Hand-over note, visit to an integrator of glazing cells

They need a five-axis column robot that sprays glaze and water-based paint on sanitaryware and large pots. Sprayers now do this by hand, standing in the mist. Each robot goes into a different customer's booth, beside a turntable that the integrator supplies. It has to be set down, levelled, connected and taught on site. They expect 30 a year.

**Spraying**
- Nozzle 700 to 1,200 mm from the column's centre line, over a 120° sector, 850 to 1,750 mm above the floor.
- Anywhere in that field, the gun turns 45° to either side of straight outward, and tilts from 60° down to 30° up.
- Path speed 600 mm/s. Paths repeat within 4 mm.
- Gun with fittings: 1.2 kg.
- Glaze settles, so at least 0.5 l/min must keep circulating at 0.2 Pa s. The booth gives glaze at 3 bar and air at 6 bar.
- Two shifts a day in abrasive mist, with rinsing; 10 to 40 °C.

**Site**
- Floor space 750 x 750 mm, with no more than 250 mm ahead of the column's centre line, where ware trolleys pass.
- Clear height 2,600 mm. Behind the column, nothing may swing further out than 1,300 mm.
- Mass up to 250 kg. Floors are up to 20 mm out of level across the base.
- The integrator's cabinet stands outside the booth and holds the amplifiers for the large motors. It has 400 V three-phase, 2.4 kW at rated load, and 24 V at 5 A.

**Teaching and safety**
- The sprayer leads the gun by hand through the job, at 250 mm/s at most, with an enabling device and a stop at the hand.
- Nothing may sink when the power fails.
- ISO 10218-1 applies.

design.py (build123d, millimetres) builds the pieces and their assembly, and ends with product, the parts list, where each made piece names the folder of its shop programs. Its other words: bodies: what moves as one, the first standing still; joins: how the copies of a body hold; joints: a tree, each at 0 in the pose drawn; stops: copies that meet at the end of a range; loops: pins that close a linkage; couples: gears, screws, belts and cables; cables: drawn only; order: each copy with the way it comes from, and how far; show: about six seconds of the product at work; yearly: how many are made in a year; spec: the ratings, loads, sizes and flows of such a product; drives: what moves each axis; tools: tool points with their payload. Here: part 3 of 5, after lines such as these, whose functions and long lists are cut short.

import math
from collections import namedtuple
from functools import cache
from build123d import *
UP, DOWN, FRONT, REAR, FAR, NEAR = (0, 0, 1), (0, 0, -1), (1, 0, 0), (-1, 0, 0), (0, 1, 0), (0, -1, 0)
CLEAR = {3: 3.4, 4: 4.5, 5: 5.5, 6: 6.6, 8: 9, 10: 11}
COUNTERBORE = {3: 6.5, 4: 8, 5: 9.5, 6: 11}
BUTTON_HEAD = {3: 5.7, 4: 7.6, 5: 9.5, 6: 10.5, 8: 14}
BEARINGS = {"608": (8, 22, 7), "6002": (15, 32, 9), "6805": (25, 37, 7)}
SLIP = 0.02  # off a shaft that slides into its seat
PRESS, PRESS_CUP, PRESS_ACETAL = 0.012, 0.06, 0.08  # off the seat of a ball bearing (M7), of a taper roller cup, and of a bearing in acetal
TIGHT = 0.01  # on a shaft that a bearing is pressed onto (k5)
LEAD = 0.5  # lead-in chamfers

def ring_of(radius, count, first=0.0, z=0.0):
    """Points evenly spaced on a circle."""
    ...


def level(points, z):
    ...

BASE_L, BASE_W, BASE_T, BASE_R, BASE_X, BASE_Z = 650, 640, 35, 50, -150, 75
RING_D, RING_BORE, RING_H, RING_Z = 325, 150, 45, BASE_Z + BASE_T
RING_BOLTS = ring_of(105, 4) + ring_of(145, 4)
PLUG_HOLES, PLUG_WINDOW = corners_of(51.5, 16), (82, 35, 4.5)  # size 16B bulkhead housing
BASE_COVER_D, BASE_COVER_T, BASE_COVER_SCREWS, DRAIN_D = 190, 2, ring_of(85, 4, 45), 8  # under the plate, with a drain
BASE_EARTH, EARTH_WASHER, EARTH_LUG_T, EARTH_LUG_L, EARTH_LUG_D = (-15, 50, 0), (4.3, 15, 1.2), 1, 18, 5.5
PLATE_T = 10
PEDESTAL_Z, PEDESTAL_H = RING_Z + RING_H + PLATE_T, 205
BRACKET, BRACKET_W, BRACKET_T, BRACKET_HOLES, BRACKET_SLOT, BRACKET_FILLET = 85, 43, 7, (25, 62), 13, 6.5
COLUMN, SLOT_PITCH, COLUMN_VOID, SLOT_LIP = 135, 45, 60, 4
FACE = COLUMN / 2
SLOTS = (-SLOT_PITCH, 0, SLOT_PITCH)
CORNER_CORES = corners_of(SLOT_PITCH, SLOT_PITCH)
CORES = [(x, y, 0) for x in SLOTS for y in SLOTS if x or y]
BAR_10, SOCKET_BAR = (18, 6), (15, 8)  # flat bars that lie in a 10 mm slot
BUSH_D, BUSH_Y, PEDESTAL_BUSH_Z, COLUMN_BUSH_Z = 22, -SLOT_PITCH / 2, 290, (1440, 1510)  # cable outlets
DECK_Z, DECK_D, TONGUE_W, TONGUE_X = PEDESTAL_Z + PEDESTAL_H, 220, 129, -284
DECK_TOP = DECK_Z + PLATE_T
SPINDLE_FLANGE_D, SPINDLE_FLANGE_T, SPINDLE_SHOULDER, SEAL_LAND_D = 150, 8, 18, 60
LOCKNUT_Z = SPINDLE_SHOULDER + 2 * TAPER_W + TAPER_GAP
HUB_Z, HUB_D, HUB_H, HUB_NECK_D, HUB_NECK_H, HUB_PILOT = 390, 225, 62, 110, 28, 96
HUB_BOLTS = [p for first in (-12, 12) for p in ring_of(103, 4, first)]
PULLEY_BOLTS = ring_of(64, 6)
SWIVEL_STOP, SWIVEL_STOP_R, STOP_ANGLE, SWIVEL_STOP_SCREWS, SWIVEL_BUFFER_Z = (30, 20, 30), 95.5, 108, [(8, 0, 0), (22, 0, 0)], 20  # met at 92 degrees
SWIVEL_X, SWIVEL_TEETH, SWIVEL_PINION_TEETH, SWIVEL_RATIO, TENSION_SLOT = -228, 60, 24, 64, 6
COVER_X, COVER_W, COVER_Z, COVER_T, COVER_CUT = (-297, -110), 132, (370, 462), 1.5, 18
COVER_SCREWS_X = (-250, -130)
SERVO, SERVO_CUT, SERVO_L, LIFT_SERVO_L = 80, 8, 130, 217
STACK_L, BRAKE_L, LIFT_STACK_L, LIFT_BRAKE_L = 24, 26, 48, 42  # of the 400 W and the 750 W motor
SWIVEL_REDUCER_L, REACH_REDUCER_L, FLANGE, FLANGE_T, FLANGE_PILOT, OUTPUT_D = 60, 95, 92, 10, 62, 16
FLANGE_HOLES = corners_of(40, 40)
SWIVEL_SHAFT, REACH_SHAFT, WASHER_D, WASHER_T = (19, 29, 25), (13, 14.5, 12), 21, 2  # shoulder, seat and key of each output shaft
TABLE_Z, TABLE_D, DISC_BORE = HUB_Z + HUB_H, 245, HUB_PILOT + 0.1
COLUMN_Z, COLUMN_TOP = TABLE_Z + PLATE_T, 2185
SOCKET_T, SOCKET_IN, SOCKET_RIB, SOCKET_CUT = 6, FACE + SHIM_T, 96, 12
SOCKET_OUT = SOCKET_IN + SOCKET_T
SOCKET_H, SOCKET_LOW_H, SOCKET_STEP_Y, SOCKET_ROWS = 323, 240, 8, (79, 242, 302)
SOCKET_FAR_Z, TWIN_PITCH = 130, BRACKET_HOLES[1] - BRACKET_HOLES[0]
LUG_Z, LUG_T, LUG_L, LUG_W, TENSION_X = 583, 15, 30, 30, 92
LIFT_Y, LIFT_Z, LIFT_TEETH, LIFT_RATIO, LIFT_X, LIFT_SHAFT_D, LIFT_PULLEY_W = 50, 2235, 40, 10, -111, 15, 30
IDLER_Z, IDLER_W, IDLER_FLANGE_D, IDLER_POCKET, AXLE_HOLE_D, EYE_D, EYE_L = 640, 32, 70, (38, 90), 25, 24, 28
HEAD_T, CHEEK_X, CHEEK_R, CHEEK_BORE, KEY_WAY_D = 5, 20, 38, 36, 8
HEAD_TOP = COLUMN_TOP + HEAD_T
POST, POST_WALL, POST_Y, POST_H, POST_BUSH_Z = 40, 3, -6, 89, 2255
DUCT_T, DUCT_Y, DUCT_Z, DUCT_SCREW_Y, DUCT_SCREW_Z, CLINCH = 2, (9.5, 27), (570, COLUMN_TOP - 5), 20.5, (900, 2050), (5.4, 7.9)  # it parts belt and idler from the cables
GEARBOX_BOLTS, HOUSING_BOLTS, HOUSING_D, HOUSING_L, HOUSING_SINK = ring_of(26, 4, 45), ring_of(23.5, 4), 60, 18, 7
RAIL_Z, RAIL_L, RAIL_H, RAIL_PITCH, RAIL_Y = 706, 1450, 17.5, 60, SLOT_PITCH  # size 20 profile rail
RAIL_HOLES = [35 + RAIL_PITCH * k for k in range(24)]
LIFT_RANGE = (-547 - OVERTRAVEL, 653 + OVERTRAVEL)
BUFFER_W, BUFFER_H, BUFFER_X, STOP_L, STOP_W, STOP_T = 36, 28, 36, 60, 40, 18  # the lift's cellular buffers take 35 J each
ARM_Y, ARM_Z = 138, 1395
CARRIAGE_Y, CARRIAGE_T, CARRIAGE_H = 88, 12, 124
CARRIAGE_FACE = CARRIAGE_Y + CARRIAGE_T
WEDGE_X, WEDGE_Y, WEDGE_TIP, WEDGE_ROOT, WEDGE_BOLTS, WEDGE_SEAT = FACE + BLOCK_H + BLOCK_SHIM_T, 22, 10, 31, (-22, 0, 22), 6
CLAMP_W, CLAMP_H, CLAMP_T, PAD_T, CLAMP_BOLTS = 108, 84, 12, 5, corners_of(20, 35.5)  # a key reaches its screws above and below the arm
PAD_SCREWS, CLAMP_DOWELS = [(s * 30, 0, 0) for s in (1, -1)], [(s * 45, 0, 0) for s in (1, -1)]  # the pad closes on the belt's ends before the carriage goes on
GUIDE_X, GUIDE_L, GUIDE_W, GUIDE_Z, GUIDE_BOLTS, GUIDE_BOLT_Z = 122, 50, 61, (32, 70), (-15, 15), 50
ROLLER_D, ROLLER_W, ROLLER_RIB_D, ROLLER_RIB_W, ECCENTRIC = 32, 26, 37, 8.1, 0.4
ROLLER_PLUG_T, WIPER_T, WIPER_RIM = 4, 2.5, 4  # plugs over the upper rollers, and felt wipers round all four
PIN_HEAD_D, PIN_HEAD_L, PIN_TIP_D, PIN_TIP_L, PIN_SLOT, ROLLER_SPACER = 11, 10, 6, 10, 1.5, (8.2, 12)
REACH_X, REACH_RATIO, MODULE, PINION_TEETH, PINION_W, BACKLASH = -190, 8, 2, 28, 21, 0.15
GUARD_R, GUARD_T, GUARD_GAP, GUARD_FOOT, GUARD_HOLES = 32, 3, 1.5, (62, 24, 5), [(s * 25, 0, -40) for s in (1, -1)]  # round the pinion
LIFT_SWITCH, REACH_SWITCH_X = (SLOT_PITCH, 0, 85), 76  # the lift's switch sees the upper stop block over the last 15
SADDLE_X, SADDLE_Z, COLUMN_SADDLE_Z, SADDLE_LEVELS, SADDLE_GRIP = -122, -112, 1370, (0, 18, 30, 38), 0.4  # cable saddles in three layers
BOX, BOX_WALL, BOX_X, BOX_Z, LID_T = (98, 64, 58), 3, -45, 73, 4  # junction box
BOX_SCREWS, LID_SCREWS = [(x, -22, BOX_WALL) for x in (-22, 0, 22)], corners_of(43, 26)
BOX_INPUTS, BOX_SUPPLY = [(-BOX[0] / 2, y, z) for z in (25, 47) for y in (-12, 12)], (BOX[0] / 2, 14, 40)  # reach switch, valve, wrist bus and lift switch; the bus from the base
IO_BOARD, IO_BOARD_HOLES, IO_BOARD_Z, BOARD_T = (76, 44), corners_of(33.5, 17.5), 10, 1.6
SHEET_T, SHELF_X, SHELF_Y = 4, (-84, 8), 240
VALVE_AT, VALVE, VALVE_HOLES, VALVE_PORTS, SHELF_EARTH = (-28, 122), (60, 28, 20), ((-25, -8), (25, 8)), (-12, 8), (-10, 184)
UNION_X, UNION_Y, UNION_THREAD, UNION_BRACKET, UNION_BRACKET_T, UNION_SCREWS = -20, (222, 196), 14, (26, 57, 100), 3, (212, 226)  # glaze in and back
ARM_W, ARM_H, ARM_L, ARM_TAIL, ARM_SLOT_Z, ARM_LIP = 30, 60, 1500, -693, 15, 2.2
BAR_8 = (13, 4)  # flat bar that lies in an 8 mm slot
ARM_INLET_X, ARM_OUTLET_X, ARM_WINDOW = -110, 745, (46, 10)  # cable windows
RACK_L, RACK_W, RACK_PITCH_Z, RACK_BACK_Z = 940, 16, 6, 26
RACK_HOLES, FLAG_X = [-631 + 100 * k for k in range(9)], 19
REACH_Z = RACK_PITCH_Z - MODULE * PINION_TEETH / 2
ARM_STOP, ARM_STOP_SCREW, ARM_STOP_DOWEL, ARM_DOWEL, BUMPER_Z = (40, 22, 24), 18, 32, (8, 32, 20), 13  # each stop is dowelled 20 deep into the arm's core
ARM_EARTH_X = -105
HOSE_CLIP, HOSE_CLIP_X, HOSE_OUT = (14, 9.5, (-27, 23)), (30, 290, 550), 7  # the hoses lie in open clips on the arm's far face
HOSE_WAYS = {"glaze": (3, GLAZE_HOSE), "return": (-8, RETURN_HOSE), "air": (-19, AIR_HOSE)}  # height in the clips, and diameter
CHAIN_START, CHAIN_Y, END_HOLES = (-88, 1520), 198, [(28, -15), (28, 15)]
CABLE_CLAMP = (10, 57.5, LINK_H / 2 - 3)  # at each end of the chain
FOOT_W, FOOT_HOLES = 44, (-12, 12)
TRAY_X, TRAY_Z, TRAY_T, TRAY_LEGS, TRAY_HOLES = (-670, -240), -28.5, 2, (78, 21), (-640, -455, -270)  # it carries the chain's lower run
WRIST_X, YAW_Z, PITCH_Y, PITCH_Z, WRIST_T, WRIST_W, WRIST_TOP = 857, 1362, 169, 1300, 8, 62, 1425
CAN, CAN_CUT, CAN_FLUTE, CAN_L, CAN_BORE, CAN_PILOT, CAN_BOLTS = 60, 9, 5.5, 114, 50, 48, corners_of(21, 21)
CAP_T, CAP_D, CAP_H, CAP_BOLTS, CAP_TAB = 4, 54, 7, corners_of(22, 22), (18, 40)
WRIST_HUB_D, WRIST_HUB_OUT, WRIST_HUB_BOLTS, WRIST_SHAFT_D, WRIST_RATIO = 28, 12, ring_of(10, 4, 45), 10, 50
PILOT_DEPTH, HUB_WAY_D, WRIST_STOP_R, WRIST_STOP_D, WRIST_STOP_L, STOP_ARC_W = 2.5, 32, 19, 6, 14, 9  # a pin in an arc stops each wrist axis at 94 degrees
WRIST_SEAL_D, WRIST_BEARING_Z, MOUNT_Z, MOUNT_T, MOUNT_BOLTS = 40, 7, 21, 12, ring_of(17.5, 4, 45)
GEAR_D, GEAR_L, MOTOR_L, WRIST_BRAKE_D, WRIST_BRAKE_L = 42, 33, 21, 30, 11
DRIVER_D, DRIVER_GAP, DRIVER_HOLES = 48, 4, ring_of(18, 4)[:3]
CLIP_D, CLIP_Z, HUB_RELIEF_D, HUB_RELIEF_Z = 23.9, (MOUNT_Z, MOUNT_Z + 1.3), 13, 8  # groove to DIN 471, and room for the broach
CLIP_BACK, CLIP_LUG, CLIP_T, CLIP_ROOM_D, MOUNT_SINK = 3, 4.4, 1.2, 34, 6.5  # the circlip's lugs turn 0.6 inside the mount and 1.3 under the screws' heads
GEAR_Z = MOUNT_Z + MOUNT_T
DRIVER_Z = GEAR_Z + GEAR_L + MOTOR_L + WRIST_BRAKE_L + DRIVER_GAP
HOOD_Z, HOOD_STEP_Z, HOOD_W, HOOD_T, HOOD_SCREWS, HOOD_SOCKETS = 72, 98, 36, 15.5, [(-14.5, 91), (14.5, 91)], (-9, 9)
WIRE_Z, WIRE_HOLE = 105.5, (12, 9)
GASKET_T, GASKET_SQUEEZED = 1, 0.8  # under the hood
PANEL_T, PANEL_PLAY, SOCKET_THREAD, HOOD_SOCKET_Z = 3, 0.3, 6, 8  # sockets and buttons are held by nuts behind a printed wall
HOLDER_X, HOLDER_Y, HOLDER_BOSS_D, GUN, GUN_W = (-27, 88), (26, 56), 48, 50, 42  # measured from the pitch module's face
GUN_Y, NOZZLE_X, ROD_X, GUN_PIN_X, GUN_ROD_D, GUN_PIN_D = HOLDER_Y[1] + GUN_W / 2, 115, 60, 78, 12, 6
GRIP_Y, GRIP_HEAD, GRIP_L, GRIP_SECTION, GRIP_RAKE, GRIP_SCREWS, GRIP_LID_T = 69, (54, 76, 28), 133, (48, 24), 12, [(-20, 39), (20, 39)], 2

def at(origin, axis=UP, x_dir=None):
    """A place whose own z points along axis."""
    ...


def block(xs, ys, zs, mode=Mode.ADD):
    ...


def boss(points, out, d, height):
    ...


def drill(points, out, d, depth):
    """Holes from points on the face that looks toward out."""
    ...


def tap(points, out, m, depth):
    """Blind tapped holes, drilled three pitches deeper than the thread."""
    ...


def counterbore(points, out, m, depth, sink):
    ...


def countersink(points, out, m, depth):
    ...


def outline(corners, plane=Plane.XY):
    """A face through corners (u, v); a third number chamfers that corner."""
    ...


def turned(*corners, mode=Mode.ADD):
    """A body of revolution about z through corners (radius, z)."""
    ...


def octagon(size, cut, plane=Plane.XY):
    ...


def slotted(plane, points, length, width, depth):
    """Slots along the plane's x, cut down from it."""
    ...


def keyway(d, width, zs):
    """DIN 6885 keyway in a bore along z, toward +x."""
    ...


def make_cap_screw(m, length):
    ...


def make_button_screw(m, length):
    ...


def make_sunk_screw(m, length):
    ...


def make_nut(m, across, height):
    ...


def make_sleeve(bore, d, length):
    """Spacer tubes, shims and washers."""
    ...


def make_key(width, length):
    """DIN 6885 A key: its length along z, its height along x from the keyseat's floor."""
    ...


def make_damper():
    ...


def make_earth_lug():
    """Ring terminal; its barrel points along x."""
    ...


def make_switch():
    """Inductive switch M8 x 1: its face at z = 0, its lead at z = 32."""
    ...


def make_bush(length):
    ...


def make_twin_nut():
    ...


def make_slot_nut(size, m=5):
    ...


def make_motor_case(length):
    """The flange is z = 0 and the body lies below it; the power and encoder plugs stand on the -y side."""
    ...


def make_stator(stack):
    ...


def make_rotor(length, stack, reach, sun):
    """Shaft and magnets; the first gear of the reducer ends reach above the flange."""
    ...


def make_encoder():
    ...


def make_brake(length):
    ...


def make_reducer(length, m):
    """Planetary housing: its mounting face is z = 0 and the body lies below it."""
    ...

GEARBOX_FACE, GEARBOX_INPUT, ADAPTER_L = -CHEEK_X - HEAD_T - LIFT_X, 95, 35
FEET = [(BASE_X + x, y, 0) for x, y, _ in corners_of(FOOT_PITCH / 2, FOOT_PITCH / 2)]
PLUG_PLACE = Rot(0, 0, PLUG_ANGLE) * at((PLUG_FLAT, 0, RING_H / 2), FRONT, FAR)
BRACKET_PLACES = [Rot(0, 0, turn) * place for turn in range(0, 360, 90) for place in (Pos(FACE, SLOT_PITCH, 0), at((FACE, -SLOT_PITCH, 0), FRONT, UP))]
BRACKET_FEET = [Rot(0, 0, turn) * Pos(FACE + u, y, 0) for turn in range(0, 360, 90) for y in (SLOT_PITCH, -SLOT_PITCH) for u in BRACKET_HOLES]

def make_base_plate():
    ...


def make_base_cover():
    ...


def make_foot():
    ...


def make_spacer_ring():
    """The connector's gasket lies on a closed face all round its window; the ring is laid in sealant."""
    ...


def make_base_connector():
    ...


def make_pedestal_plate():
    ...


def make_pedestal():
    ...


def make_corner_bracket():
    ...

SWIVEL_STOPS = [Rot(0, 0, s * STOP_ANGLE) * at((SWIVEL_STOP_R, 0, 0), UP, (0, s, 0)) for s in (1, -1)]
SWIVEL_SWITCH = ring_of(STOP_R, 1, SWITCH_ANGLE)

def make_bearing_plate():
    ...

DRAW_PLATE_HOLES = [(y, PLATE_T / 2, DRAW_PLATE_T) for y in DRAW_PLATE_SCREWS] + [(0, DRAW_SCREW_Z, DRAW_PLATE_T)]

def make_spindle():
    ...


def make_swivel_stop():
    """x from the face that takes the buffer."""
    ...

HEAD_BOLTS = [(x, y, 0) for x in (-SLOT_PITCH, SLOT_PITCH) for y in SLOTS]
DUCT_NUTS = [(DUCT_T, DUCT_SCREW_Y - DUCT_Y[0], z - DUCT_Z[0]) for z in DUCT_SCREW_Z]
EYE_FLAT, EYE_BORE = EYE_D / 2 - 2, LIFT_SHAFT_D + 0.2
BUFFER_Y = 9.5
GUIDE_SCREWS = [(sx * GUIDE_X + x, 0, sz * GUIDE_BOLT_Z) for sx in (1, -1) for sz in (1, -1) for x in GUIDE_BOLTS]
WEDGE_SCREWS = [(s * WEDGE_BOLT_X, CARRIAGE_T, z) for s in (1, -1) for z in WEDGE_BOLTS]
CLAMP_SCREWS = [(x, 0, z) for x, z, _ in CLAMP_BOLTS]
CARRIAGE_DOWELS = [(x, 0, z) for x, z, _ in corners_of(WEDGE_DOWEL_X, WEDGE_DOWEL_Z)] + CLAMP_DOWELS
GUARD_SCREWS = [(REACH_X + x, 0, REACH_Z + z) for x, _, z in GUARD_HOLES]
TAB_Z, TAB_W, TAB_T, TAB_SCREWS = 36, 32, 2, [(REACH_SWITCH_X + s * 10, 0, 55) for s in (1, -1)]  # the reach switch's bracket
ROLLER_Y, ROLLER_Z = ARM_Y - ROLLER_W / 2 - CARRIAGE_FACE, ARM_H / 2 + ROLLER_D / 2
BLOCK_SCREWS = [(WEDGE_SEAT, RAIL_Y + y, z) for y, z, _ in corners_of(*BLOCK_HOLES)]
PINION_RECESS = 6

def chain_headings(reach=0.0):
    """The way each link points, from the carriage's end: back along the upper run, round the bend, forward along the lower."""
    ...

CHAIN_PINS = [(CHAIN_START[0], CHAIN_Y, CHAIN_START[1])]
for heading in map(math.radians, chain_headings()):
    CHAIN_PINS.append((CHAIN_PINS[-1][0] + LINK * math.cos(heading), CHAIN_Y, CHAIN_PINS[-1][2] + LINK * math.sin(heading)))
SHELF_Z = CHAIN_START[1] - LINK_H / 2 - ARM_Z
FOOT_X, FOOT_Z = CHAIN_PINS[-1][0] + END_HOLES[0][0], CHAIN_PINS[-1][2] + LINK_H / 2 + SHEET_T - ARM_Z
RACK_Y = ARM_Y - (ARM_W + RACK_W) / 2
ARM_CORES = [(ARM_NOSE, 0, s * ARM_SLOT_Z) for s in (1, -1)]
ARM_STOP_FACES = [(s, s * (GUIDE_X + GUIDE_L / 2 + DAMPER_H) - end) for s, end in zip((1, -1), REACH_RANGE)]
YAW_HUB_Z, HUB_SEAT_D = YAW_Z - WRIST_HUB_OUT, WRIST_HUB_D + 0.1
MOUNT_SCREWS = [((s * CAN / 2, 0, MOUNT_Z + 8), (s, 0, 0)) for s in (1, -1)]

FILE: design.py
@cache
def make_wrist_housing():
    seat, seal, bore, pilot = (BEARINGS["6805"][1] - PRESS) / 2, WRIST_SEAL_D / 2, CAN_BORE / 2, (CAN_PILOT - SLIP) / 2
    with BuildPart() as housing:
        extrude(octagon(CAN, CAN_CUT), CAN_L, dir=UP)
        with PolarLocations(0, 4):  # a flute along each bevel
            block((CAN / 2 - CAN_FLUTE, CAN / 2), (CAN / 2 - CAN_FLUTE, CAN / 2), (0, CAN_L), Mode.SUBTRACT)
        turned((0, -2), (pilot, -2, LEAD), (pilot, 0), (0, 0))
        turned((0, -2), (seal + LEAD, -2), (seal, LEAD - 2), (seal, 5), (seat - 2, 5), (seat - 2, WRIST_BEARING_Z), (seat, WRIST_BEARING_Z), (seat, MOUNT_Z - 0.1, 0.4),
               (bore, MOUNT_Z - 0.1), (bore, CAN_L - LEAD), (bore + LEAD, CAN_L), (0, CAN_L), mode=Mode.SUBTRACT)
        tap(CAN_BOLTS, DOWN, 4, 10)
        tap(level(CAP_BOLTS, CAN_L), UP, 3, 8)
        for point, out in MOUNT_SCREWS:
            countersink([point], out, 4, 6)
        tap([(x, -CAN / 2, z) for x, z in HOOD_SCREWS], NEAR, 3, 6)
        slotted(Plane((0, -CAN / 2, WIRE_Z), x_dir=FRONT, z_dir=NEAR), [(0, 0)], *WIRE_HOLE, 7)
    return housing.part


@cache
def make_wrist_hub():
    bore = BEARINGS["6805"][0] + TIGHT
    r, shaft, top, (low, high), groove = WRIST_HUB_D / 2, WRIST_SHAFT_D / 2, MOUNT_Z + 3.5, CLIP_Z, CLIP_D / 2
    with BuildPart() as hub:
        turned((HUB_RELIEF_D / 2, -WRIST_HUB_OUT), (r, -WRIST_HUB_OUT, LEAD), (r, WRIST_BEARING_Z), (bore / 2, WRIST_BEARING_Z), (bore / 2, low), (groove, low), (groove, high),
               (bore / 2, high), (bore / 2, top, LEAD), (shaft, top, LEAD), (shaft, HUB_RELIEF_Z), (HUB_RELIEF_D / 2, HUB_RELIEF_Z))
        keyway(WRIST_SHAFT_D, 3, (HUB_RELIEF_Z, top))
        tap(level(WRIST_HUB_BOLTS, -WRIST_HUB_OUT), DOWN, 4, 11)
    return hub.part


@cache
def make_circlip():
    """DIN 471: widest at its back, with two lugs for the pliers."""
    groove = CLIP_D / 2
    lugs = [p[:2] for side in (1, -1) for p in ring_of(groove + CLIP_LUG / 2 - 0.1, 1, side * 11)]
    with BuildPart() as clip:
        with BuildSketch():
            with Locations((-0.6, 0)):
                Circle(groove + CLIP_BACK - 0.6)
            with Locations(*lugs):
                Circle(CLIP_LUG / 2 + 0.1)
                Circle(1, mode=Mode.SUBTRACT)
            Circle(groove, mode=Mode.SUBTRACT)
            Rectangle(CLIP_D, 1.5, align=(Align.MIN, Align.CENTER), mode=Mode.SUBTRACT)
        extrude(amount=CLIP_T)
    return clip.part


@cache
def make_motor_mount():
    """It bears on the bearings' outer rings, and carries the gearmotor."""
    r = (CAN_BORE - 0.05) / 2
    with BuildPart() as mount:
        turned((CLIP_ROOM_D / 2, 0), (r, 0, LEAD), (r, MOUNT_T, LEAD), (12.5, MOUNT_T, LEAD), (12.5, 4.5), (CLIP_ROOM_D / 2, 4.5))
        drill(MOUNT_BOLTS, DOWN, CLEAR[4], MOUNT_T)
        drill(MOUNT_BOLTS, DOWN, COUNTERBORE[4], MOUNT_SINK)
        for (x, _, z), out in MOUNT_SCREWS:
            drill([(math.copysign(r, x), 0, z - MOUNT_Z)], out, 4, r)
    return mount.part


@cache
def make_wrist_reducer():
    bore = WRIST_SHAFT_D / 2 + 0.05
    with BuildPart() as housing:
        turned((bore, -2), (12.5, -2), (12.5, 0), (GEAR_D / 2, 0), (GEAR_D / 2, GEAR_L), (18, GEAR_L), (18, 10), (bore, 10))
        drill(MOUNT_BOLTS, DOWN, 4, 8)
    return housing.part


WRIST_KEY, POST_TOP = (-16, 14), MOTOR_L + WRIST_BRAKE_L + DRIVER_GAP


@cache
def make_wrist_carrier():
    with BuildPart() as carrier:
        turned((0, -24), (WRIST_SHAFT_D / 2, -24, LEAD), (WRIST_SHAFT_D / 2, 10.05), (16, 10.05), (16, 14), (0, 14))
        boss(ring_of(10, 3, z=14), UP, 14.5, GEAR_L - 14.05)
        with Locations((WRIST_SHAFT_D / 2 - 1.8, 0, WRIST_KEY[0])):
            add(make_key(3, WRIST_KEY[1]), mode=Mode.SUBTRACT)
    return carrier.part


@cache
def make_wrist_stator():
    """Case and winding, with three posts for the driver board."""
    with BuildPart() as stator:
        turned((2.55, 0), (GEAR_D / 2, 0), (GEAR_D / 2, MOTOR_L), (2.55, MOTOR_L), (2.55, MOTOR_L - 3), (12.4, MOTOR_L - 3), (12.4, 3), (2.55, 3))
        boss(level(DRIVER_HOLES, MOTOR_L), UP, 5.5, POST_TOP - MOTOR_L)
        drill(level(DRIVER_HOLES, POST_TOP), UP, 3, 7)
    return stator.part


def make_wrist_brake():
    return make_sleeve(6.2, WRIST_BRAKE_D, WRIST_BRAKE_L)


@cache
def make_wrist_rotor():
    """Sun gear, shaft, magnets, and on top the angle sensor's magnet."""
    magnet = POST_TOP - 3
    with BuildPart() as rotor:
        turned((0, -20), (2.5, -20), (2.5, 3.05), (12, 3.05), (12, MOTOR_L - 3.05), (2.5, MOTOR_L - 3.05), (2.5, magnet - 2.5), (3, magnet - 2.5), (3, magnet), (0, magnet))
    return rotor.part


@cache
def make_driver_board():
    with BuildPart() as board:
        boss([(0, 0, 0)], UP, DRIVER_D, BOARD_T)
        drill(DRIVER_HOLES, DOWN, 3.2, BOARD_T)
    return board.part


CAP_GROOVE, CAP_ROOM_D, CAP_ROOM_H = (25.7, 27.9, 1.15), 46, 4.5


@cache
def make_wrist_cap():
    """The groove takes an O-ring 52 x 1.5."""
    inner, outer, depth = CAP_GROOVE
    with BuildPart() as cap:
        extrude(octagon(CAN, CAN_CUT), CAP_T, dir=UP)
        boss([(0, 0, 0)], UP, CAP_D, CAP_H)
        block((-CAP_TAB[0] / 2, CAP_TAB[0] / 2), (-CAP_TAB[1], 0), (0, CAP_H))
        fillet(cap.edges().filter_by(Axis.Z).filter_by(lambda e: abs(abs(e.center().X) - CAP_TAB[0] / 2) < 1e-6 and e.center().Y > 1 - CAP_TAB[1]), 3.2)
        boss([(0, 0, 0)], DOWN, CAN_BORE - 0.1, 2)
        drill([(0, 0, -2)], DOWN, CAP_ROOM_D, CAP_ROOM_H + 2)
        turned((inner, 0), (outer, 0), (outer, depth), (inner, depth), mode=Mode.SUBTRACT)
        drill(CAP_BOLTS, DOWN, CLEAR[3], CAP_T)
    return cap.part


@cache
def make_o_ring():
    with BuildPart() as ring:
        Torus(26.75, 0.75)
    return ring.part


def hood_walls(floor, tops, ceilings):
    """A wide room for the sockets and their nuts, and a narrow one that leads to the hole in the housing."""
    half, neck = HOOD_W / 2, CAP_TAB[0] / 2
    block((-half, half), (HOOD_Z, HOOD_STEP_Z), (floor, tops[0]))
    block((-neck, neck), (HOOD_STEP_Z, CAN_L), (floor, tops[1]))
    block((2.5 - half, half - 2.5), (HOOD_Z + PANEL_T, HOOD_Z + SOCKET_THREAD + 8), (floor, ceilings[0]), Mode.SUBTRACT)
    block((-11, 11), (HOOD_Z + PANEL_T, HOOD_STEP_Z - 2), (floor, ceilings[0]), Mode.SUBTRACT)
    block((2.5 - neck, neck - 2.5), (HOOD_STEP_Z - 2, CAN_L - 3), (floor, ceilings[1]), Mode.SUBTRACT)


@cache
def make_hood_gasket():
    with BuildPart() as gasket:
        hood_walls(0, (GASKET_T, GASKET_T), (GASKET_T, GASKET_T))
        drill([(x, y, 0) for x, y in HOOD_SCREWS], DOWN, CLEAR[3], GASKET_T)
    return gasket.part


@cache
def make_wrist_hood():
    """x across, y along the module from its mounting face, z out from the housing."""
    with BuildPart() as hood:
        hood_walls(GASKET_SQUEEZED, (HOOD_T, CAP_TAB[1] - CAN / 2), (HOOD_T - 1.5, 8.2))
        drill([(x, HOOD_Z, HOOD_SOCKET_Z) for x in HOOD_SOCKETS], NEAR, 8 + PANEL_PLAY, PANEL_T)
        drill([(x, y, 0) for x, y in HOOD_SCREWS], DOWN, CLEAR[3], HOOD_T)
    return hood.part


# The gun's holder and the grip are drawn about the pitch axis, y from the pitch module's face.
HOLDER_SCREW_Y, CLAMP_SCREW_Y, ROD_PLAY, HOLDER_POCKET = WRIST_HUB_OUT + 12, HOLDER_Y[0] + 9, 0.1, (30, 18, 26)


def make_gun_holder():
    half = GUN / 2
    with BuildPart() as holder:
        block(HOLDER_X, HOLDER_Y, (-half, half))
        boss([(0, HOLDER_Y[0], 0)], NEAR, HOLDER_BOSS_D, HOLDER_Y[0] - WRIST_HUB_OUT + 1)
        drill([(0, WRIST_HUB_OUT - 1, 0)], NEAR, HUB_SEAT_D, 1)
        drill([(WRIST_STOP_R, WRIST_HUB_OUT - 1, 0)], NEAR, WRIST_STOP_D, WRIST_STOP_L / 2)
        counterbore([(x, HOLDER_Y[1], z) for x, z, _ in WRIST_HUB_BOLTS], FAR, 4, HOLDER_Y[1], HOLDER_Y[1] - HOLDER_SCREW_Y)
        for x, d in ((ROD_X, GUN_ROD_D), (GUN_PIN_X, GUN_PIN_D)):
            drill([(x, HOLDER_Y[1], 0)], FAR, d + ROD_PLAY, 27)
            drill([(x, CLAMP_SCREW_Y, half)], UP, 6, half)
        tap([(x, y, -half) for x, y in GRIP_SCREWS], DOWN, 5, 12)
        with BuildSketch(Plane((33, HOLDER_Y[1], 0), x_dir=FRONT, z_dir=FAR)):  # lightening
            RectangleRounded(*HOLDER_POCKET[:2], 5.5)
        extrude(amount=-HOLDER_POCKET[2], mode=Mode.SUBTRACT)
    return holder.part


GUN_REAR, GUN_HORNS, GUN_PORT_L, GUN_PORTS = -7, (16.5, -16.5), 14, {"glaze": (-15, -11), "return": (-15, 11), "air": (17, 0)}
GUN_FAN = (-14, 70)  # the sunk screw that sets the fan's width


def make_spray_gun():
    """Along z from the pitch axis. Air and glaze come in at the rear, and the glaze flows back from the needle; the mounting rod and its pin point along -y."""
    nose, high, wide = HOLDER_X[1], GUN / 2, GUN_W / 2
    with BuildPart() as gun:
        extrude(outline([(high, wide, 7), (-high, wide, 7), (-high, -wide, 1), (high, -wide, 1)], Plane.XY.offset(GUN_REAR)), nose - GUN_REAR, dir=UP)
        turned((0, GUN_REAR - 20), (9, GUN_REAR - 20, 1.5), (9, GUN_REAR - 8), (6, GUN_REAR - 8), (6, GUN_REAR), (14, nose), (14, nose + 5), (19, nose + 5, 1), (19, nose + 16, 1.5), (14, nose + 16), (12, nose + 20), (0, nose + 20))
        for x in GUN_HORNS:
            block((x * 0.5, x * 0.95), (-4, 4), (nose + 15, NOZZLE_X))
        for hose, (x, y) in GUN_PORTS.items():
            boss([(x, y, GUN_REAR)], DOWN, HOSE_WAYS[hose][1] + 5, GUN_PORT_L)
            drill([(x, y, GUN_REAR - GUN_PORT_L)], DOWN, HOSE_WAYS[hose][1] - 2, 30)
        boss([(0, -wide, ROD_X)], NEAR, GUN_ROD_D, 25)
        boss([(0, -wide, GUN_PIN_X)], NEAR, GUN_PIN_D, 25)
        drill([(0, 0, nose + 20)], UP, 1.8, 12)
        drill([(-high, GUN_FAN[0], GUN_FAN[1])], REAR, 7, 1)
        drill([(1 - high, GUN_FAN[0], GUN_FAN[1])], REAR, 3, 2)
    return gun.part


GRIP_TOP, GRIP_NEAR, GRIP_SCREW_Z = -GUN / 2 - GRIP_LID_T, HOLDER_Y[0] + 3, -GUN / 2 - 10
BUTTON_Z, BUTTON_D, SAFETY_D, BUTTON_TAGS, SAFETY_TAGS = GRIP_TOP - 13.5, 12, 16, 14, 21
# The trigger lies under the forefinger, the enabling switch under the thumb, and the stop on the outer side
TRIGGER_AT, ENABLE_AT = (GRIP_HEAD[0] / 2, GRIP_Y, BUTTON_Z), (-GRIP_HEAD[0] / 2, GRIP_Y - 4, BUTTON_Z)
GRIP_STOP_AT, GRIP_SOCKET = (8, GRIP_NEAR + GRIP_HEAD[1], BUTTON_Z), (-GRIP_HEAD[0] / 2, GRIP_Y + 22, BUTTON_Z)
TAG_ROW = (-4.5, -1.5, 1.5, 4.5)


def make_grip():
    (length, width, height), wall = GRIP_HEAD, PANEL_T
    near, neck = GRIP_NEAR, GRIP_TOP - height
    with BuildPart() as grip:
        block((-length / 2, length / 2), (near, near + width), (neck, GRIP_TOP))
        for inset, mode in ((0, Mode.ADD), (wall, Mode.SUBTRACT)):
            for x, z in ((0, neck + inset), (GRIP_RAKE, neck - GRIP_L + inset)):
                with BuildSketch(Plane((x, GRIP_Y, z))):
                    RectangleRounded(GRIP_SECTION[0] - 2 * inset, GRIP_SECTION[1] - 2 * inset, 9 - inset)
            loft(mode=mode)
        block((wall - length / 2, length / 2 - wall), (near + 19, near + width - wall), (neck + wall, GRIP_TOP), Mode.SUBTRACT)
        drill(level(GRIP_SCREWS, neck), DOWN, CLEAR[5], height)
        drill(level(GRIP_SCREWS, neck), DOWN, BUTTON_HEAD[5] + 1, GRIP_SCREW_Z - neck)
        for point, out, d in ((TRIGGER_AT, FRONT, BUTTON_D), (ENABLE_AT, REAR, SAFETY_D), (GRIP_STOP_AT, FAR, SAFETY_D), (GRIP_SOCKET, REAR, 12)):
            drill([point], out, d + PANEL_PLAY, wall)
    return grip.part


def make_grip_lid():
    length, width, _ = GRIP_HEAD
    with BuildPart() as lid:
        block((-length / 2, length / 2), (GRIP_NEAR, GRIP_NEAR + width), (0, GRIP_LID_T))
        drill(level(GRIP_SCREWS, 0), DOWN, CLEAR[5], GRIP_LID_T)
    return lid.part


@cache
def make_push_button():
    with BuildPart() as button:
        turned((0, -11), (5, -11), (5, -7), (BUTTON_D / 2, -7), (BUTTON_D / 2, 0), (7, 0), (7, 1.5, LEAD), (4.5, 1.5), (4.5, 3.5, 1), (0, 3.5))
        for side in (1, -1):
            block((0.4 * side, 3 * side), (-0.3, 0.3), (-BUTTON_TAGS, -11))
    return button.part


def safety_switch(*head):
    """A switch for a hole of 16, with two contacts on four tags."""
    r = SAFETY_D / 2
    with BuildPart() as switch:
        turned((0, 3 - SAFETY_TAGS), (r - 0.5, 3 - SAFETY_TAGS), (r - 0.5, -9), (r, -9), (r, 0), *head)
        for x in TAG_ROW:
            block((x - 1, x + 1), (-0.3, 0.3), (-SAFETY_TAGS, 3 - SAFETY_TAGS))
    return switch.part


def make_enabling_switch():
    return safety_switch((10, 0), (10, 4), (8.5, 5), (8.5, 13, 2), (0, 13))


def make_stop_button():
    return safety_switch((10, 0), (10, 3), (7, 3), (7, 9), (14.5, 11), (14.5, 17), (10, 20), (0, 21))


# ---------------------------------------------------------------- places

SWIVEL_DRIVE = Pos(SWIVEL_X, 0, DECK_Z)
SWIVEL_MOTOR = SWIVEL_DRIVE * Pos(0, 0, -SWIVEL_REDUCER_L)
HUB = Pos(0, 0, HUB_Z)
LIFT_AXIS = at((0, LIFT_Y, LIFT_Z), FRONT, DOWN)
LIFT_DRIVE = LIFT_AXIS * Pos(0, 0, LIFT_X)
LIFT_MOTOR = at((LIFT_X, LIFT_Y - GEARBOX_INPUT, LIFT_Z), FAR, DOWN)
IDLER_AXIS = at((0, LIFT_Y, IDLER_Z), FRONT, UP)
CARRIAGE = Pos(0, CARRIAGE_Y, ARM_Z)
ON_CARRIAGE = Pos(0, CARRIAGE_FACE, ARM_Z)
REACH_DRIVE = CARRIAGE * at((REACH_X, 0, REACH_Z), FAR, REAR)
REACH_MOTOR = REACH_DRIVE * Pos(0, 0, -REACH_REDUCER_L)
JUNCTION = ON_CARRIAGE * at((BOX_X, SHEET_T, BOX_Z), FAR, REAR)
ARM = Pos(0, ARM_Y, ARM_Z)
FOOT = ARM * Pos(FOOT_X, ARM_W / 2, 0)
YAW = Pos(WRIST_X, ARM_Y, YAW_Z)
YAW_HUB = Pos(WRIST_X, ARM_Y, YAW_HUB_Z)
PITCH_MODULE = at((WRIST_X, PITCH_Y, PITCH_Z), NEAR, DOWN)
TOOL = Pos(WRIST_X, PITCH_Y, PITCH_Z)

MODULES = [YAW, PITCH_MODULE]
SIDES = (FRONT, REAR)
WEDGES = [Pos(0, 0, ARM_Z) * Rot(0, turn, 0) * Pos(WEDGE_X, 0, 0) for turn in (0, 180)]
GUIDES = [ON_CARRIAGE * Pos(s * GUIDE_X, 0, 0) * Rot(0, turn, 0) for s in (1, -1) for turn in (0, 180)]
PINS = [guide * at((0, ROLLER_Y, ROLLER_Z), FAR, FRONT) for guide in GUIDES]
ROLLERS = [pin * Pos(ECCENTRIC, 0, 0) for pin in PINS]
RAILS = [at((out[0] * FACE, RAIL_Y, RAIL_Z), out, UP) for out in SIDES]
STOPS = [at((s * SLOT_PITCH, FACE, ARM_Z + end + s * (CLAMP_H / 2 + BUFFER_H)), FAR, (0, 0, s)) for s, end in zip((-1, 1), LIFT_RANGE)]
SOCKET_SLOTS = [at((x, -FACE, COLUMN_Z), NEAR, UP) for x in SLOTS] + [at((out[0] * FACE, y, COLUMN_Z), out, UP) for out in SIDES for y in SLOTS[:2]]
SOCKET_FAR_SLOTS = [at((x, FACE, COLUMN_Z + SOCKET_FAR_Z), FAR, UP) for x in SLOTS[::2]]
BRACKET_SLOTS = [Rot(0, 0, turn) * at((FACE, y, PEDESTAL_Z + sum(BRACKET_HOLES) / 2), FRONT, UP) for turn in range(0, 360, 90) for y in SLOTS[::2]]
SADDLES = [at((-FACE, BUSH_Y, COLUMN_SADDLE_Z), REAR, FAR), CARRIAGE * at((SADDLE_X, 0, SADDLE_Z), NEAR, FRONT)]
SADDLE_LAYERS = ("Saddle base", "Saddle middle", "Saddle cap")
ARM_STOPS = [ARM * at((face, 0, -ARM_H / 2), DOWN, (s, 0, 0)) for s, face in ARM_STOP_FACES]
DUCT = Pos(-COLUMN_VOID / 2, DUCT_Y[0], DUCT_Z[0])
DRAW = at((TONGUE_X, 0, DECK_Z), REAR, NEAR)
PAD = CARRIAGE * at((0, -PAD_T, 0), FAR, REAR)
SHELF_TOP = ARM_Z + SHELF_Z
UNION_TOP = SHELF_TOP + UNION_BRACKET[2]
TAPERS = [Pos(0, 0, DECK_TOP + SPINDLE_SHOULDER), at((0, 0, DECK_TOP + LOCKNUT_Z), DOWN)]
OUTPUTS = [(SWIVEL_DRIVE, SWIVEL_SHAFT, 30), (REACH_DRIVE, REACH_SHAFT, PINION_W - PINION_RECESS)]
CHAIN_ENDS = [Pos(CHAIN_PINS[0]) * Rot(180, 0, 0), Pos(CHAIN_PINS[-1])]
TWIN = [(s * TWIN_PITCH / 2, 0, 0) for s in (1, -1)]
SOCKET_WALL = SOCKET_OUT - FACE
DECK_STOPS = [Pos(0, 0, DECK_TOP) * stop for stop in SWIVEL_STOPS]
TRAY = ARM * Pos(0, ARM_W / 2, 0)
HOSE_CLIPS = [TRAY * at((x, 0, 0), FAR, REAR) for x in HOSE_CLIP_X]

# Earth studs on base, column, carriage and arm; x is the way that the wire comes from.
EARTHS = [at(level([BASE_EARTH], PEDESTAL_Z - PLATE_T)[0], DOWN, PLUG_PLACE.z_axis.direction), at((-FACE, 0, COLUMN_BUSH_Z[0]), REAR, UP),
          at((*SHELF_EARTH, SHELF_TOP), UP, FRONT), TRAY * at((ARM_EARTH_X, 0, ARM_SLOT_Z), FAR, REAR)]
EARTH_HEADS = [earth * Pos(0, 0, EARTH_WASHER[2] + lugs * EARTH_LUG_T) for earth, lugs in zip(EARTHS, (2, 2, 2, 1))]


def on(frames, points, axis=UP):
    """Places at points of one frame or of several, with their z along axis."""
    return [frame * at(p, axis) for frame in (frames if isinstance(frames, list) else [frames]) for p in points]


def raised(frames, z):
    return [frame * Pos(0, 0, z) for frame in frames]


WORLD = Pos(0, 0, 0)
HOOD_PLUGS = on(MODULES, [(x, -CAN / 2 - HOOD_SOCKET_Z, HOOD_Z) for x in HOOD_SOCKETS], DOWN)
PLACES = {
    "Levelling foot": [at(foot, UP, Vector(BASE_X, 0) - foot) for foot in FEET],
    "Foot locknut": on(WORLD, level(FEET, BASE_Z - 8)),
    "Base cover screw": on(WORLD, level(BASE_COVER_SCREWS, BASE_Z - BASE_COVER_T), DOWN),
    "Earth washer": EARTHS,
    "Earth lug": raised(EARTHS, EARTH_WASHER[2]) + [earth * Pos(0, 0, EARTH_WASHER[2] + EARTH_LUG_T) * Rot(0, 0, 180) for earth in EARTHS[:3]],
    "Earth screw": EARTH_HEADS[:2],
    "Short earth screw": EARTH_HEADS[2:],
    "Connector screw": on(Pos(0, 0, RING_Z) * PLUG_PLACE, level(PLUG_HOLES, 4)),
    "Ring screw": on(WORLD, level(RING_BOLTS, PEDESTAL_Z)),
    "Pedestal screw": on(WORLD, level(CORNER_CORES, PEDESTAL_Z - PLATE_T), DOWN),
    "Corner bracket": [Pos(0, 0, PEDESTAL_Z) * p for p in BRACKET_PLACES],
    "Bracket nut": raised(BRACKET_SLOTS, -SLOT_LIP),
    "Bracket side screw": on(BRACKET_SLOTS, level(TWIN, BRACKET_T)),
    "Bracket foot screw": raised(BRACKET_FEET, PEDESTAL_Z + BRACKET_T),
    "Cable bush": [at((-FACE, BUSH_Y, PEDESTAL_BUSH_Z), REAR), at((-BUSH_Y, FACE, PEDESTAL_BUSH_Z), FAR), *[at((-FACE, BUSH_Y, z), REAR) for z in COLUMN_BUSH_Z]],
    "Post bush": [at((0, POST_Y - POST / 2, POST_BUSH_Z), NEAR)],
    "Arm grommet": [ARM * at((x, ARM_W / 2, 0), FAR, FRONT) for x in (ARM_INLET_X, ARM_OUTLET_X)],
    "Spindle screw": on(WORLD, level(CORES, DECK_TOP + SPINDLE_FLANGE_T)),
    "Swivel stop": DECK_STOPS,
    "Swivel stop screw": on(DECK_STOPS, level(SWIVEL_STOP_SCREWS, -PLATE_T), DOWN),
    "Swivel buffer": on(DECK_STOPS, [(0, 0, SWIVEL_BUFFER_Z)], REAR),
    "Reference switch": [at(level(SWIVEL_SWITCH, DECK_TOP + 13)[0], DOWN), CARRIAGE * at(LIFT_SWITCH, FAR) * Pos(0, 0, -1), Pos(REACH_SWITCH_X, RACK_Y, ARM_Z + RACK_BACK_Z + 1)],
    "Switch nut": [Pos(level(SWIVEL_SWITCH, DECK_TOP)[0]), ON_CARRIAGE * at(LIFT_SWITCH, FAR), at((REACH_SWITCH_X, RACK_Y, ARM_Z + TAB_Z), DOWN), Pos(REACH_SWITCH_X, RACK_Y, ARM_Z + TAB_Z + TAB_T)],
    "Swivel drive screw": on(SWIVEL_DRIVE, level(FLANGE_HOLES, -FLANGE_T), DOWN),
    "Draw plate screw": on(DRAW, DRAW_PLATE_HOLES[:2]),
    "Draw screw": on(DRAW, DRAW_PLATE_HOLES[2:]),
    "End washer": [drive * Pos(0, 0, shaft[0] + hub) for drive, shaft, hub in OUTPUTS],
    "End screw": [drive * Pos(0, 0, shaft[0] + hub + WASHER_T) for drive, shaft, hub in OUTPUTS],
    "Swivel bearing cone": TAPERS,
    "Swivel bearing cup": TAPERS,
    "Pulley screw": on(HUB, level(PULLEY_BOLTS, 10), DOWN),
    "Cover screw": [at((x, s * COVER_W / 2, DECK_Z + PLATE_T / 2), (0, s, 0)) for s in (1, -1) for x in COVER_SCREWS_X],
    "Socket side plate": [at((x, 0, COLUMN_Z), FRONT, FAR) for x in (SOCKET_IN, -SOCKET_OUT)],
    "Tall rib": [at((x, -SOCKET_OUT, COLUMN_Z), REAR, NEAR) for x in (SOCKET_OUT, -SOCKET_IN)],
    "Short rib": [at((x, SOCKET_OUT, COLUMN_Z), FRONT, FAR) for x in (SOCKET_IN, -SOCKET_OUT)],
    "Tension lug": [at((out[0] * SOCKET_OUT, LIFT_Y, LUG_Z), UP, out) for out in SIDES],
    "Side shim": [at((x, 0, COLUMN_Z), FRONT, FAR) for x in (FACE, -SOCKET_IN)],
    "Far shim": [at((x, FACE, COLUMN_Z), FAR, REAR) for x in SLOTS[::2]],
    "Duct nut": on(DUCT, DUCT_NUTS, FRONT),
    "Duct screw": on(WORLD, [(-FACE, DUCT_SCREW_Y, z) for z in DUCT_SCREW_Z], REAR),
    "Disc screw": on(WORLD, level(HUB_BOLTS, COLUMN_Z)),
    "Column screw": on(WORLD, level(CORNER_CORES, TABLE_Z), DOWN),
    "Socket bar": raised(SOCKET_SLOTS, -SLOT_LIP),
    "Column nut": raised(SOCKET_FAR_SLOTS + [stop * Pos(STOP_L / 2, 0, 0) for stop in STOPS], -SLOT_LIP),
    "Socket screw": on(SOCKET_SLOTS, [(z, 0, SOCKET_WALL) for z in SOCKET_ROWS]) + on(SOCKET_FAR_SLOTS, level(TWIN, SOCKET_WALL)),
    "Rail": RAILS,
    "Rail bar": raised(RAILS, -SLOT_LIP),
    "Rail screw": on(RAILS, [(x, 0, RAIL_H - 8.5) for x in RAIL_HOLES]),
    "Rail block": [rail * Pos(ARM_Z - RAIL_Z, 0, 0) for rail in RAILS],
    "Idler bearing inner": on(IDLER_AXIS, [(0, 0, -IDLER_W / 2), (0, 0, IDLER_W / 2 - BEARINGS["6002"][2])]),
    "Axle spacer": [at((out[0] * IDLER_W / 2, LIFT_Y, IDLER_Z), out) for out in SIDES],
    "Axle eye": [at((out[0] * SOCKET_OUT, LIFT_Y, IDLER_Z), out, UP) for out in SIDES],
    "Tension screw": on(WORLD, [(s * TENSION_X, LIFT_Y, IDLER_Z + EYE_FLAT) for s in (1, -1)]),
    "Stop block": STOPS,
    "Stop screw": on(STOPS, [(STOP_L / 2 + x, 0, STOP_T) for x, _, _ in TWIN]),
    "Lift buffer": [stop * at((0, BUFFER_X - SLOT_PITCH, BUFFER_Y), REAR, UP) for stop in STOPS],
    **dict.fromkeys(SADDLE_LAYERS, SADDLES),
    "Saddle nut": [at((SLOT_LIP - FACE, y, COLUMN_SADDLE_Z), REAR, UP) for y in SLOTS[:2]],
    "Saddle screw": on(SADDLES, [(s * SLOT_PITCH / 2, 0, SADDLE_LEVELS[-1]) for s in (1, -1)]),
    "Head screw": on(WORLD, level(HEAD_BOLTS, HEAD_TOP)),
    "Gearbox screw": on(LIFT_AXIS, level(GEARBOX_BOLTS, -CHEEK_X)),
    "Housing screw": on(LIFT_AXIS, level(HOUSING_BOLTS, CHEEK_X + HEAD_T + HOUSING_L - HOUSING_SINK)),
    "Side wedge": WEDGES,
    "Block shim": [wedge * at((0, RAIL_Y, 0), REAR, UP) for wedge in WEDGES],
    "Pad screw": on(PAD, level(PAD_SCREWS, PAD_T)),
    "Carriage dowel": on(ON_CARRIAGE, CARRIAGE_DOWELS, NEAR),
    "Block screw": on(WEDGES, BLOCK_SCREWS, FRONT),
    "Wedge screw": on(CARRIAGE, [(x, y - 6.5, z) for x, y, z in WEDGE_SCREWS], FAR),
    "Clamp screw": on(CARRIAGE, [(x, CARRIAGE_T - 5.5, z) for x, _, z in CLAMP_SCREWS], FAR),
    "Roller block": GUIDES,
    "Roller plug": [guide * Pos(0, ROLLER_Y + ROLLER_W / 2, GUIDE_Z[1] - ROLLER_PLUG_T) for guide in GUIDES[::2]],
    "Wiper": [guide * Pos(0, ROLLER_Y + ROLLER_W / 2, GUIDE_Z[0] - WIPER_T) for guide in GUIDES],
    "Guide screw": on(CARRIAGE, [(x, 6.5, z) for x, _, z in GUIDE_SCREWS], NEAR),
    "Roller pin": PINS,
    "Pin set screw": on(GUIDES, [(0, GUIDE_W - 4.5, ROLLER_Z + (PIN_HEAD_D - SLIP) / 2 + 16)]),
    "Roller": ROLLERS,
    "Roller bearing inner": on(ROLLERS, [(0, 0, 0), (0, 0, ROLLER_W - BEARINGS["608"][2])]),
    "Roller spacer": raised(ROLLERS, BEARINGS["608"][2]),
    "Roller shim": raised(ROLLERS, -1),
    "Reach drive screw": on(REACH_DRIVE, level(FLANGE_HOLES, -FLANGE_T), DOWN),
    "Guard screw": on(ON_CARRIAGE, [(x, GUARD_FOOT[2], z) for x, _, z in GUARD_SCREWS], FAR),
    "Switch bracket screw": on(ON_CARRIAGE, [(x, TAB_T, z) for x, _, z in TAB_SCREWS], FAR),
    "Box screw": on(JUNCTION, BOX_SCREWS),
    "Board screw": on(JUNCTION, level(IO_BOARD_HOLES, IO_BOARD_Z + BOARD_T)),
    "Lid screw": on(JUNCTION, level(LID_SCREWS, BOX[2] + LID_T)),
    "Box connector": on(JUNCTION, BOX_INPUTS, REAR),
    "Bus connector": on(JUNCTION, [BOX_SUPPLY], FRONT),
    "Valve screw": on(Pos(*VALVE_AT, SHELF_TOP), level(VALVE_HOLES, VALVE[2])),
    "Union bracket screw": on(WORLD, [(UNION_X, y, SHELF_TOP - SHEET_T) for y in UNION_SCREWS], DOWN),
    "Glaze union": on(WORLD, [(UNION_X, y, UNION_TOP) for y in UNION_Y]),
    "Union nut": [at((UNION_X, y, UNION_TOP - UNION_BRACKET_T), DOWN, FRONT) for y in UNION_Y],
    "Chain link": [Pos(pin) * Rot(0, -heading, 0) for pin, heading in zip(CHAIN_PINS, chain_headings())],
    "Cable clamp": [Pos(pin) * Pos(END_HOLES[0][0], 0, 0) * Rot(0, turn, 0) for pin, turns in ((CHAIN_PINS[0], (180, 0)), (CHAIN_PINS[-1], (0, 180))) for turn in turns],
    "Chain screw": on(CHAIN_ENDS, level(END_HOLES, -CABLE_CLAMP[2]), DOWN),
    "Rack screw": on(ARM, [(x, 6.5 - ARM_W / 2 - RACK_W, ARM_SLOT_Z) for x in RACK_HOLES], NEAR),
    "Arm stop": ARM_STOPS,
    "Arm bumper": on(ARM_STOPS, [(0, 0, BUMPER_Z)], REAR),
    "Arm dowel": on(ARM_STOPS, [(ARM_STOP_DOWEL, 0, ARM_DOWEL[1] - ARM_DOWEL[2])], DOWN),
    "Bumper screw": on(ARM_STOPS, [(ARM_STOP_SCREW, 0, ARM_STOP[2])]),
    "Hose clip": HOSE_CLIPS,
    "Clip nut": [clip * Pos(0, ARM_SLOT_Z, -ARM_LIP) for clip in HOSE_CLIPS],
    "Clip screw": on(HOSE_CLIPS, [(0, ARM_SLOT_Z, HOSE_CLIP[1])]),
    "Tray nut": [TRAY * at((x, -ARM_LIP, -ARM_SLOT_Z), FAR, FRONT) for x in TRAY_HOLES],
    "Tray screw": on(TRAY, [(x, TRAY_T, -ARM_SLOT_Z) for x in TRAY_HOLES], FAR),
    "Arm nut": [stop * Pos(ARM_STOP_SCREW, 0, -ARM_LIP) for stop in ARM_STOPS] + [FOOT * at((x, -ARM_LIP, -ARM_SLOT_Z), FAR, FRONT) for x in FOOT_HOLES],
    "Foot screw": on(FOOT, [(x, SHEET_T, -ARM_SLOT_Z) for x in FOOT_HOLES], FAR),
    "Arm screw": on(ARM * Pos(WRIST_T, 0, 0), ARM_CORES, FRONT),
    "Wrist housing": MODULES,
    "Module screw": on(MODULES, level(CAN_BOLTS, -WRIST_T), DOWN),
    "Wrist seal": raised(MODULES, -2),
    "Wrist bearing inner": on(MODULES, [(0, 0, WRIST_BEARING_Z + k * BEARINGS["6805"][2]) for k in (0, 1)]),
    "Wrist hub": MODULES,
    "Circlip": raised(MODULES, MOUNT_Z),
    "Motor mount": raised(MODULES, MOUNT_Z),
    "Mount screw": [module * at(*screw) for module in MODULES for screw in MOUNT_SCREWS],
    "Gearmotor screw": on(MODULES, level(MOUNT_BOLTS, MOUNT_Z + MOUNT_SINK), DOWN),
    "Wrist reducer": raised(MODULES, GEAR_Z),
    "Wrist carrier": raised(MODULES, GEAR_Z),
    "Wrist key": [module * Pos(WRIST_SHAFT_D / 2 - 1.8, 0, GEAR_Z + WRIST_KEY[0]) for module in MODULES],
    "Wrist stator": raised(MODULES, GEAR_Z + GEAR_L),
    "Wrist rotor": raised(MODULES, GEAR_Z + GEAR_L),
    "Wrist brake": raised(MODULES, GEAR_Z + GEAR_L + MOTOR_L),
    "Driver board": raised(MODULES, DRIVER_Z),
    "Driver screw": on(MODULES, level(DRIVER_HOLES, DRIVER_Z + BOARD_T)),
    "Cap O-ring": raised(MODULES, CAN_L + CAP_GROOVE[2] / 2),
    "Wrist cap": raised(MODULES, CAN_L),
    "Cap screw": on(MODULES, level(CAP_BOLTS, CAN_L + CAP_T)),
    "Wrist hood": [module * at((0, -CAN / 2, 0), NEAR, FRONT) for module in MODULES],
    "Hood screw": on(MODULES, [(x, -CAN / 2 - HOOD_T, z) for x, z in HOOD_SCREWS], NEAR),
    "Wrist connector": HOOD_PLUGS[:3],
    "Bus terminator": HOOD_PLUGS[3:],
    "Socket nut": on(MODULES, [(x, -CAN / 2 - HOOD_SOCKET_Z, HOOD_Z + PANEL_T) for x in HOOD_SOCKETS]),
    "Wrist stop pin": [YAW_HUB * Pos(WRIST_STOP_R, 0, 1 - WRIST_STOP_L / 2), TOOL * at((WRIST_STOP_R, WRIST_HUB_OUT - 1 + WRIST_STOP_L / 2, 0), NEAR, FRONT)],
    "Yaw hub screw": on(YAW_HUB, level(WRIST_HUB_BOLTS, 1 - WRIST_T), DOWN),
    "Holder screw": on(TOOL, [(x, HOLDER_SCREW_Y, z) for x, z, _ in WRIST_HUB_BOLTS], FAR),
    "Gun set screw": on(TOOL, [(x, CLAMP_SCREW_Y, d / 2 + 16) for x, d in ((ROD_X, GUN_ROD_D), (GUN_PIN_X, GUN_PIN_D))]),
    "Grip screw": on(TOOL, level(GRIP_SCREWS, GRIP_SCREW_Z), DOWN),
    "Grip button": [TOOL * at(TRIGGER_AT, FRONT, UP)],
    "Enabling switch": [TOOL * at(ENABLE_AT, REAR, UP)],
    "Stop button": [TOOL * at(GRIP_STOP_AT, FAR, UP)],
    "Grip connector": [TOOL * at(GRIP_SOCKET, REAR, UP)],
}
for bearing in ("Idler bearing", "Roller bearing", "Wrist bearing"):
    PLACES[bearing + " outer"] = PLACES[bearing + " inner"]
PLACES["Hood gasket"] = PLACES["Wrist hood"]
PLACES["Button nut"] = raised(PLACES["Grip button"], -PANEL_T - 3)
PLACES["Safety switch nut"] = raised(PLACES["Enabling switch"] + PLACES["Stop button"], -PANEL_T - 3)
PLACES["Grip socket nut"] = raised(PLACES["Grip connector"], -PANEL_T - 3)


def copies(name, piece):
    return [place * piece for place in PLACES[name]]


if __name__ == "__main__":
    assembly = Compound(children=[
        Pos(0, 0, BASE_Z) * make_base_plate(),  # Base plate-1
        *copies("Levelling foot", make_foot()),  # Levelling foot
        *copies("Foot locknut", make_nut(16, 24, 8)),  # Foot locknut
        Pos(0, 0, BASE_Z - BASE_COVER_T) * make_base_cover(),  # Base cover-1
        *copies("Base cover screw", make_button_screw(5, 10)),  # Base cover screw
        *copies("Earth washer", make_sleeve(*EARTH_WASHER)),  # Earth washer
        *copies("Earth lug", make_earth_lug()),  # Earth lug
        *copies("Earth screw", make_button_screw(4, 12)),  # Earth screw
        *copies("Short earth screw", make_button_screw(4, 10)),  # Short earth screw
        EARTHS[1] * Pos(0, 0, -SLOT_LIP) * make_slot_nut(BAR_10, 4),  # Column earth nut-1
        EARTHS[3] * Pos(0, 0, -ARM_LIP) * make_slot_nut(BAR_8, 4),  # Arm earth nut-1
        Pos(0, 0, RING_Z) * make_spacer_ring(),  # Spacer ring-1
        Pos(0, 0, RING_Z) * PLUG_PLACE * make_base_connector(),  # Base connector-1
        *copies("Connector screw", make_cap_screw(4, 12)),  # Connector screw
        Pos(0, 0, RING_Z + RING_H) * make_pedestal_plate(),  # Pedestal plate-1
        *copies("Ring screw", make_sunk_screw(10, 70)),  # Ring screw
        Pos(0, 0, PEDESTAL_Z) * make_pedestal(),  # Pedestal-1
        *copies("Pedestal screw", make_sunk_screw(8, 30)),  # Pedestal screw
        *copies("Corner bracket", make_corner_bracket()),  # Corner bracket
        *copies("Bracket nut", make_twin_nut()),  # Bracket nut
        *copies("Bracket side screw", make_button_screw(8, 20)),  # Bracket side screw
        *copies("Bracket foot screw", make_button_screw(8, 16)),  # Bracket foot screw
        *copies("Cable bush", make_bush(38)),  # Cable bush
        Pos(0, 0, DECK_Z) * make_bearing_plate(),  # Bearing plate-1
        Pos(0, 0, DECK_TOP) * make_spindle(),  # Spindle-1
        *copies("Spindle screw", make_sunk_screw(8, 35)),  # Spindle screw
        *copies("Swivel stop", make_swivel_stop()),  # Swivel stop
        *copies("Swivel stop screw", make_cap_screw(6, 20)),  # Swivel stop screw
        *copies("Swivel buffer", make_damper()),  # Swivel buffer
        *copies("Reference switch", make_switch()),  # Reference switch
        *copies("Switch nut", make_nut(8, 13, 4)),  # Switch nut
        SWIVEL_MOTOR * make_motor_case(SERVO_L),  # Swivel motor-1
        SWIVEL_MOTOR * make_stator(STACK_L),  # Swivel stator-1
        SWIVEL_MOTOR * make_rotor(SERVO_L, STACK_L, SWIVEL_REDUCER_L - 28.5, 10),  # Swivel rotor-1
        SWIVEL_MOTOR * Pos(0, 0, 14 - SERVO_L) * make_encoder(),  # Swivel encoder-1
        SWIVEL_MOTOR * Pos(0, 0, 44 - SERVO_L) * make_brake(BRAKE_L),  # Swivel brake-1
        SWIVEL_DRIVE * make_reducer(SWIVEL_REDUCER_L, 6),  # Swivel reducer-1
